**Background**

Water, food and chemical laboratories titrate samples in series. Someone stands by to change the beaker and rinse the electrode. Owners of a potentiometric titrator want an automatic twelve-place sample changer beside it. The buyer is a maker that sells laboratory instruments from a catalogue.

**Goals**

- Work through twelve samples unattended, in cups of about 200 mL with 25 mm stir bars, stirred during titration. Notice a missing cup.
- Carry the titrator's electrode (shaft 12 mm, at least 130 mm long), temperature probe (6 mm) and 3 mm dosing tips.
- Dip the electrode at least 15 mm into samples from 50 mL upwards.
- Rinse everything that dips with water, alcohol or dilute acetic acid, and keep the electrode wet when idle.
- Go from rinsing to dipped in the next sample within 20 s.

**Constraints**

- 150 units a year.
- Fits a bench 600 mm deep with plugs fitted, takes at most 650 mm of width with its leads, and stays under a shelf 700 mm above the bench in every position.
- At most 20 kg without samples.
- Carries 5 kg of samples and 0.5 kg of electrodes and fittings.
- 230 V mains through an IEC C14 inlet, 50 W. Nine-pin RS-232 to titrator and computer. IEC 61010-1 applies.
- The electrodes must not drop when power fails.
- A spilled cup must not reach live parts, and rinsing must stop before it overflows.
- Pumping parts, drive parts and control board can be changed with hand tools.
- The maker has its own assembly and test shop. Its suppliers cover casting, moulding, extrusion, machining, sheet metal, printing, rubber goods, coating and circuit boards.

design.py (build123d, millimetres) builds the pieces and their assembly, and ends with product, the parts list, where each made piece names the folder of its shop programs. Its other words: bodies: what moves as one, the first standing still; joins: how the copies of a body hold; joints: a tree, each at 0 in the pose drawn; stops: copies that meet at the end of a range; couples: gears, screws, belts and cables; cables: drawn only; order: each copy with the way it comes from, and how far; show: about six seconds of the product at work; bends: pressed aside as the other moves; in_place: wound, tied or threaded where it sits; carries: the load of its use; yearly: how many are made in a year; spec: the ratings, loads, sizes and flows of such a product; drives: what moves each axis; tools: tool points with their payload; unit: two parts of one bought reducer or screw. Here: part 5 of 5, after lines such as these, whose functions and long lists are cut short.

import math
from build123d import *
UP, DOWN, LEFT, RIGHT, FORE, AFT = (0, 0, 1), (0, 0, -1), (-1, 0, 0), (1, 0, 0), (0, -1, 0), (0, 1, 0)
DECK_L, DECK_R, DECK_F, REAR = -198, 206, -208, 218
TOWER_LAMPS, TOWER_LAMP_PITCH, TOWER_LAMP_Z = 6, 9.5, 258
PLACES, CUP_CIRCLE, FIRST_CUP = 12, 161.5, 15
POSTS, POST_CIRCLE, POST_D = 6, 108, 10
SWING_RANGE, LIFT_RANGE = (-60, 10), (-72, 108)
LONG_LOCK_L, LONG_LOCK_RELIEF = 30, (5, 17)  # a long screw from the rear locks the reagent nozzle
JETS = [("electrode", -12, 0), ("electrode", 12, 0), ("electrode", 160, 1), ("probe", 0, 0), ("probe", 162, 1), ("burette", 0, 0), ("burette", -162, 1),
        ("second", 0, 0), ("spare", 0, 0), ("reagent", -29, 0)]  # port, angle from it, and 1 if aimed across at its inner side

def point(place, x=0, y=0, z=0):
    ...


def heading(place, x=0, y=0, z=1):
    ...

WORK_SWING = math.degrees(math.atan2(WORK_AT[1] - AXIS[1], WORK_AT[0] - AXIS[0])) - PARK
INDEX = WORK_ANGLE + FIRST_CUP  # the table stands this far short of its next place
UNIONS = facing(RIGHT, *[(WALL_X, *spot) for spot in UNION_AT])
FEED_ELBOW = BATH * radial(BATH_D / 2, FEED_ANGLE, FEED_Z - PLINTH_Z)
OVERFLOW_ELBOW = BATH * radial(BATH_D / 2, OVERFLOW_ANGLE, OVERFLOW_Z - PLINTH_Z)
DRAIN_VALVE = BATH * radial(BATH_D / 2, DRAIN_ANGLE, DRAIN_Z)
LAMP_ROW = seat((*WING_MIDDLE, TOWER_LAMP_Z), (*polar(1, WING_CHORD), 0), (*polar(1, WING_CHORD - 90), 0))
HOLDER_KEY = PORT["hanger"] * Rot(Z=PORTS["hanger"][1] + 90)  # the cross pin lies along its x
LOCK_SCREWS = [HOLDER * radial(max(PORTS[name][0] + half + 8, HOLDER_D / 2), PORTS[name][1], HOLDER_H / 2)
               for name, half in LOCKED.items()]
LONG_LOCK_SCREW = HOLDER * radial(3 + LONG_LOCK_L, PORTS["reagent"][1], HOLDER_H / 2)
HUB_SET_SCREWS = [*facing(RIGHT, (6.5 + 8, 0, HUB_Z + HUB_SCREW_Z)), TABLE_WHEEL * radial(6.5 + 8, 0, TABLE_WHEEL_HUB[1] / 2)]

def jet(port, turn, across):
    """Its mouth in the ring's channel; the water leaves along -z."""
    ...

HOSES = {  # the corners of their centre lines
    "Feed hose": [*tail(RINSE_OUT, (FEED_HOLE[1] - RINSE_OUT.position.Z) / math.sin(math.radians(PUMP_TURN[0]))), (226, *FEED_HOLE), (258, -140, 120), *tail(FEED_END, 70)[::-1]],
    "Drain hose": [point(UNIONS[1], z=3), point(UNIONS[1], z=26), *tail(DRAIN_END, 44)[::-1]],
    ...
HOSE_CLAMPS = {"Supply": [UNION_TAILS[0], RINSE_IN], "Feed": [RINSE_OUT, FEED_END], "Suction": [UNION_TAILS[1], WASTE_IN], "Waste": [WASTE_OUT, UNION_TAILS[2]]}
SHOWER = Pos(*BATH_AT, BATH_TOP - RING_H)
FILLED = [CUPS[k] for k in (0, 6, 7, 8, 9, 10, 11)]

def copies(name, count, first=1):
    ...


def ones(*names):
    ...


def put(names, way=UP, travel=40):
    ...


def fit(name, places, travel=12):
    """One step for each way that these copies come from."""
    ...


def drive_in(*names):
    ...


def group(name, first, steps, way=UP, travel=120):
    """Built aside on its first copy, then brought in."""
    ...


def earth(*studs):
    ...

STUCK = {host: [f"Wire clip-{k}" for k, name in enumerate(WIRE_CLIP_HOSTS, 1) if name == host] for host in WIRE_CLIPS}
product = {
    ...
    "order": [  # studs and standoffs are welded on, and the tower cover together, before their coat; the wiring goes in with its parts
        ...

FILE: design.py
        *drive_in("Panel screw"),
        put("Deck gasket-1"),
        *group("deck", "Deck-1", [*group("left rail", "Deck rail-1", [], DOWN), *group("rear rail", "Deck rail-2", [], DOWN), *earth(8), put("Wing gasket-1")], UP, 300),
        *drive_in("Deck screw"), put("Deck circlip-1", UP, 30),
        *group("tower cover", "Tower shell-1", [
            put(copies("Preamp standoff", 2) + copies("Can standoff", 2), LEFT),
            *group("wing", "Tower wing-1", [], LEFT), *group("roof", "Tower top-1", group("lamp bracket", "Lamp bracket-1", [], DOWN)), *earth(10),
            put("Level sensor-1", AFT), *drive_in("Level sensor screw"), put(STUCK["Tower shell-1"], LEFT),
            put(ones("Socket", "Probe socket"), RIGHT), put(copies("Socket nut", 2), LEFT),
            put("Preamp board-1", LEFT), *drive_in("Preamp screw"), put("Preamp can-1", LEFT), *drive_in("Can screw"), put("Can grommet-1", LEFT, 6),
            *[put(copy, RIGHT) for copy in ("Side clamp-1", "Side grommet-1", "Side clamp-2")], *drive_in("Side clamp screw"),
            *group("lamp row", "Lamp board-1", [put(["Alarm lamp-1", *copies("Tower lamp", TOWER_LAMPS - 1)], heading(LAMP_ROW))], heading(LAMP_ROW, z=-1), 20),
            *drive_in("Lamp board screw"), put("Cup sensor-1", RIGHT), *drive_in("Cup sensor screw")], UP, 300),
        put("Boss plate-1", UP, 130), *drive_in("Top screw"), put("Tower plug-1", UP, 12), put("Tower back-1", AFT), *drive_in("Back screw"),
        *group("hatch", "Rear hatch-1", [put(copies("Serial port", 2), FORE), put(copies("Jack screw", 4), AFT, 8)], AFT, 40), *drive_in("Hatch screw"),
        *group("bath", "Bath floor-1", [put("Bath wall-1"), put("Feed elbow-1", heading(FEED_ELBOW)), put("Overflow elbow-1", heading(OVERFLOW_ELBOW)),
                                         put("Drain valve-1", heading(DRAIN_VALVE))], UP, 180),
        put("Bath stir bar-1", UP, 140), *group("shower", "Shower ring-1", [put(name, DOWN, 25) for name in ones("Upper shower seal", "Shower seal")], UP, 60),
        *[{"put": [f"{name}-1"], "in_place": "threaded"} for name in HOSES], {"put": copies("Hose clamp", 2 * len(HOSE_CLAMPS)), "in_place": "opened"},
        *group("door", "Door-1", [put([*copies("Hinge block", 2), "Door rail-1", "Door magnet-1"], AFT), put("Door pull-1", FORE)], FORE, 30),
        put(copies("Hinge pin", 2), RIGHT, 14),
        *group("hub", "Hub-1", [put("Drive pin-1")]), *fit("Hub set screw", HUB_SET_SCREWS[:1], 30),
        *group("table", "Lower plate-1", [put(["Table boss-1", *copies("Table post", POSTS)]), *drive_in("Lower plate screw"),
                                          *group("cup rack", "Upper plate-1", [put("Knob-1"), *drive_in("Knob screw")]), *drive_in("Upper plate screw")]),
        put("Thumb screw-1"), *group("block", "Top block-1", [put(copies("Arm dowel", 2))], UP, 40), put("End washer-1"), *drive_in("Column screw", "Block set screw"),
        *group("arm", "Arm-1", [
            put("Lead clamp-1"), *drive_in("Lead clamp bolt"), put("Lead grommet-1"), put("Lead cap-1"), *drive_in("Lead cap screw"),
            put("Wire guide-1"), *drive_in("Guide set screw"), put("Hanger rod-1", DOWN), *drive_in("Arm set screw"),
            put("Hanger sleeve-1", DOWN), put("Holder pin-1", heading(HOLDER_KEY, 1, 0, 0), 20), put("Holder-1", DOWN), put("Electrode sleeve-1", DOWN), put("End washer-2", DOWN), *drive_in("Holder screw")]),
        *drive_in("Arm bolt"),
        put(ones("Electrode", "Electrode collar", "Electrode cap"), UP, 135), put("Temperature probe-1", UP, 135),
        *[put(ones(f"{name} sleeve", f"{name} nozzle"), UP, 135) for name in ("Burette", "Reagent")], *fit("Lock screw", LOCK_SCREWS),
        *fit("Long lock screw", [LONG_LOCK_SCREW], LONG_LOCK_L + 2),
        put(ones("Electrode plug", "Probe plug"), RIGHT),
        put(copies("Cup", PLACES), UP, 60), put(copies("Stir bar", len(FILLED)), UP, 90), put(copies("Sample", len(FILLED)), UP, 90),
    ],
    "show": [
        {"move": {"lift": LIFT_RANGE[1], "table": INDEX - 360 / PLACES}, "seconds": 1},
        {"move": {"swing": WORK_SWING}, "seconds": 0.8},
        {"move": {"lift": -71}, "seconds": 1},
        {"move": {"cup stirrer": 1440}, "seconds": 0.6, "steady": True},
        {"move": {"lift": LIFT_RANGE[1]}, "seconds": 0.9},
        {"move": {"swing": 0, "table": INDEX}, "seconds": 0.8},
        {"move": {"lift": -71}, "seconds": 0.9},
        {"move": {"rinse pump": 720, "drain pump": 720, "bath stirrer": 1440}, "seconds": 0.6, "steady": True},
    ],
    "carries": [{"on": ["Lower plate-1"], "newtons": 50}, {"on": ["Holder-1"], "newtons": 5}],
    "spec": {"size": [None, REAR - DECK_F, None], "grams": 17500, "volts": 230, "watts": 50,
             "flows": [{"of": "water", "bar": 0.5, "in": list(point(UNIONS[0], z=8)), "out": list(point(SHOWER * jet(*JETS[5]), z=-2.1)), "bore": 1},
                       {"of": "water", "bar": 0.5, "in": list(point(DRAIN_VALVE, z=-18)), "out": list(point(UNIONS[2], z=8)), "bore": 2.5}]},
}
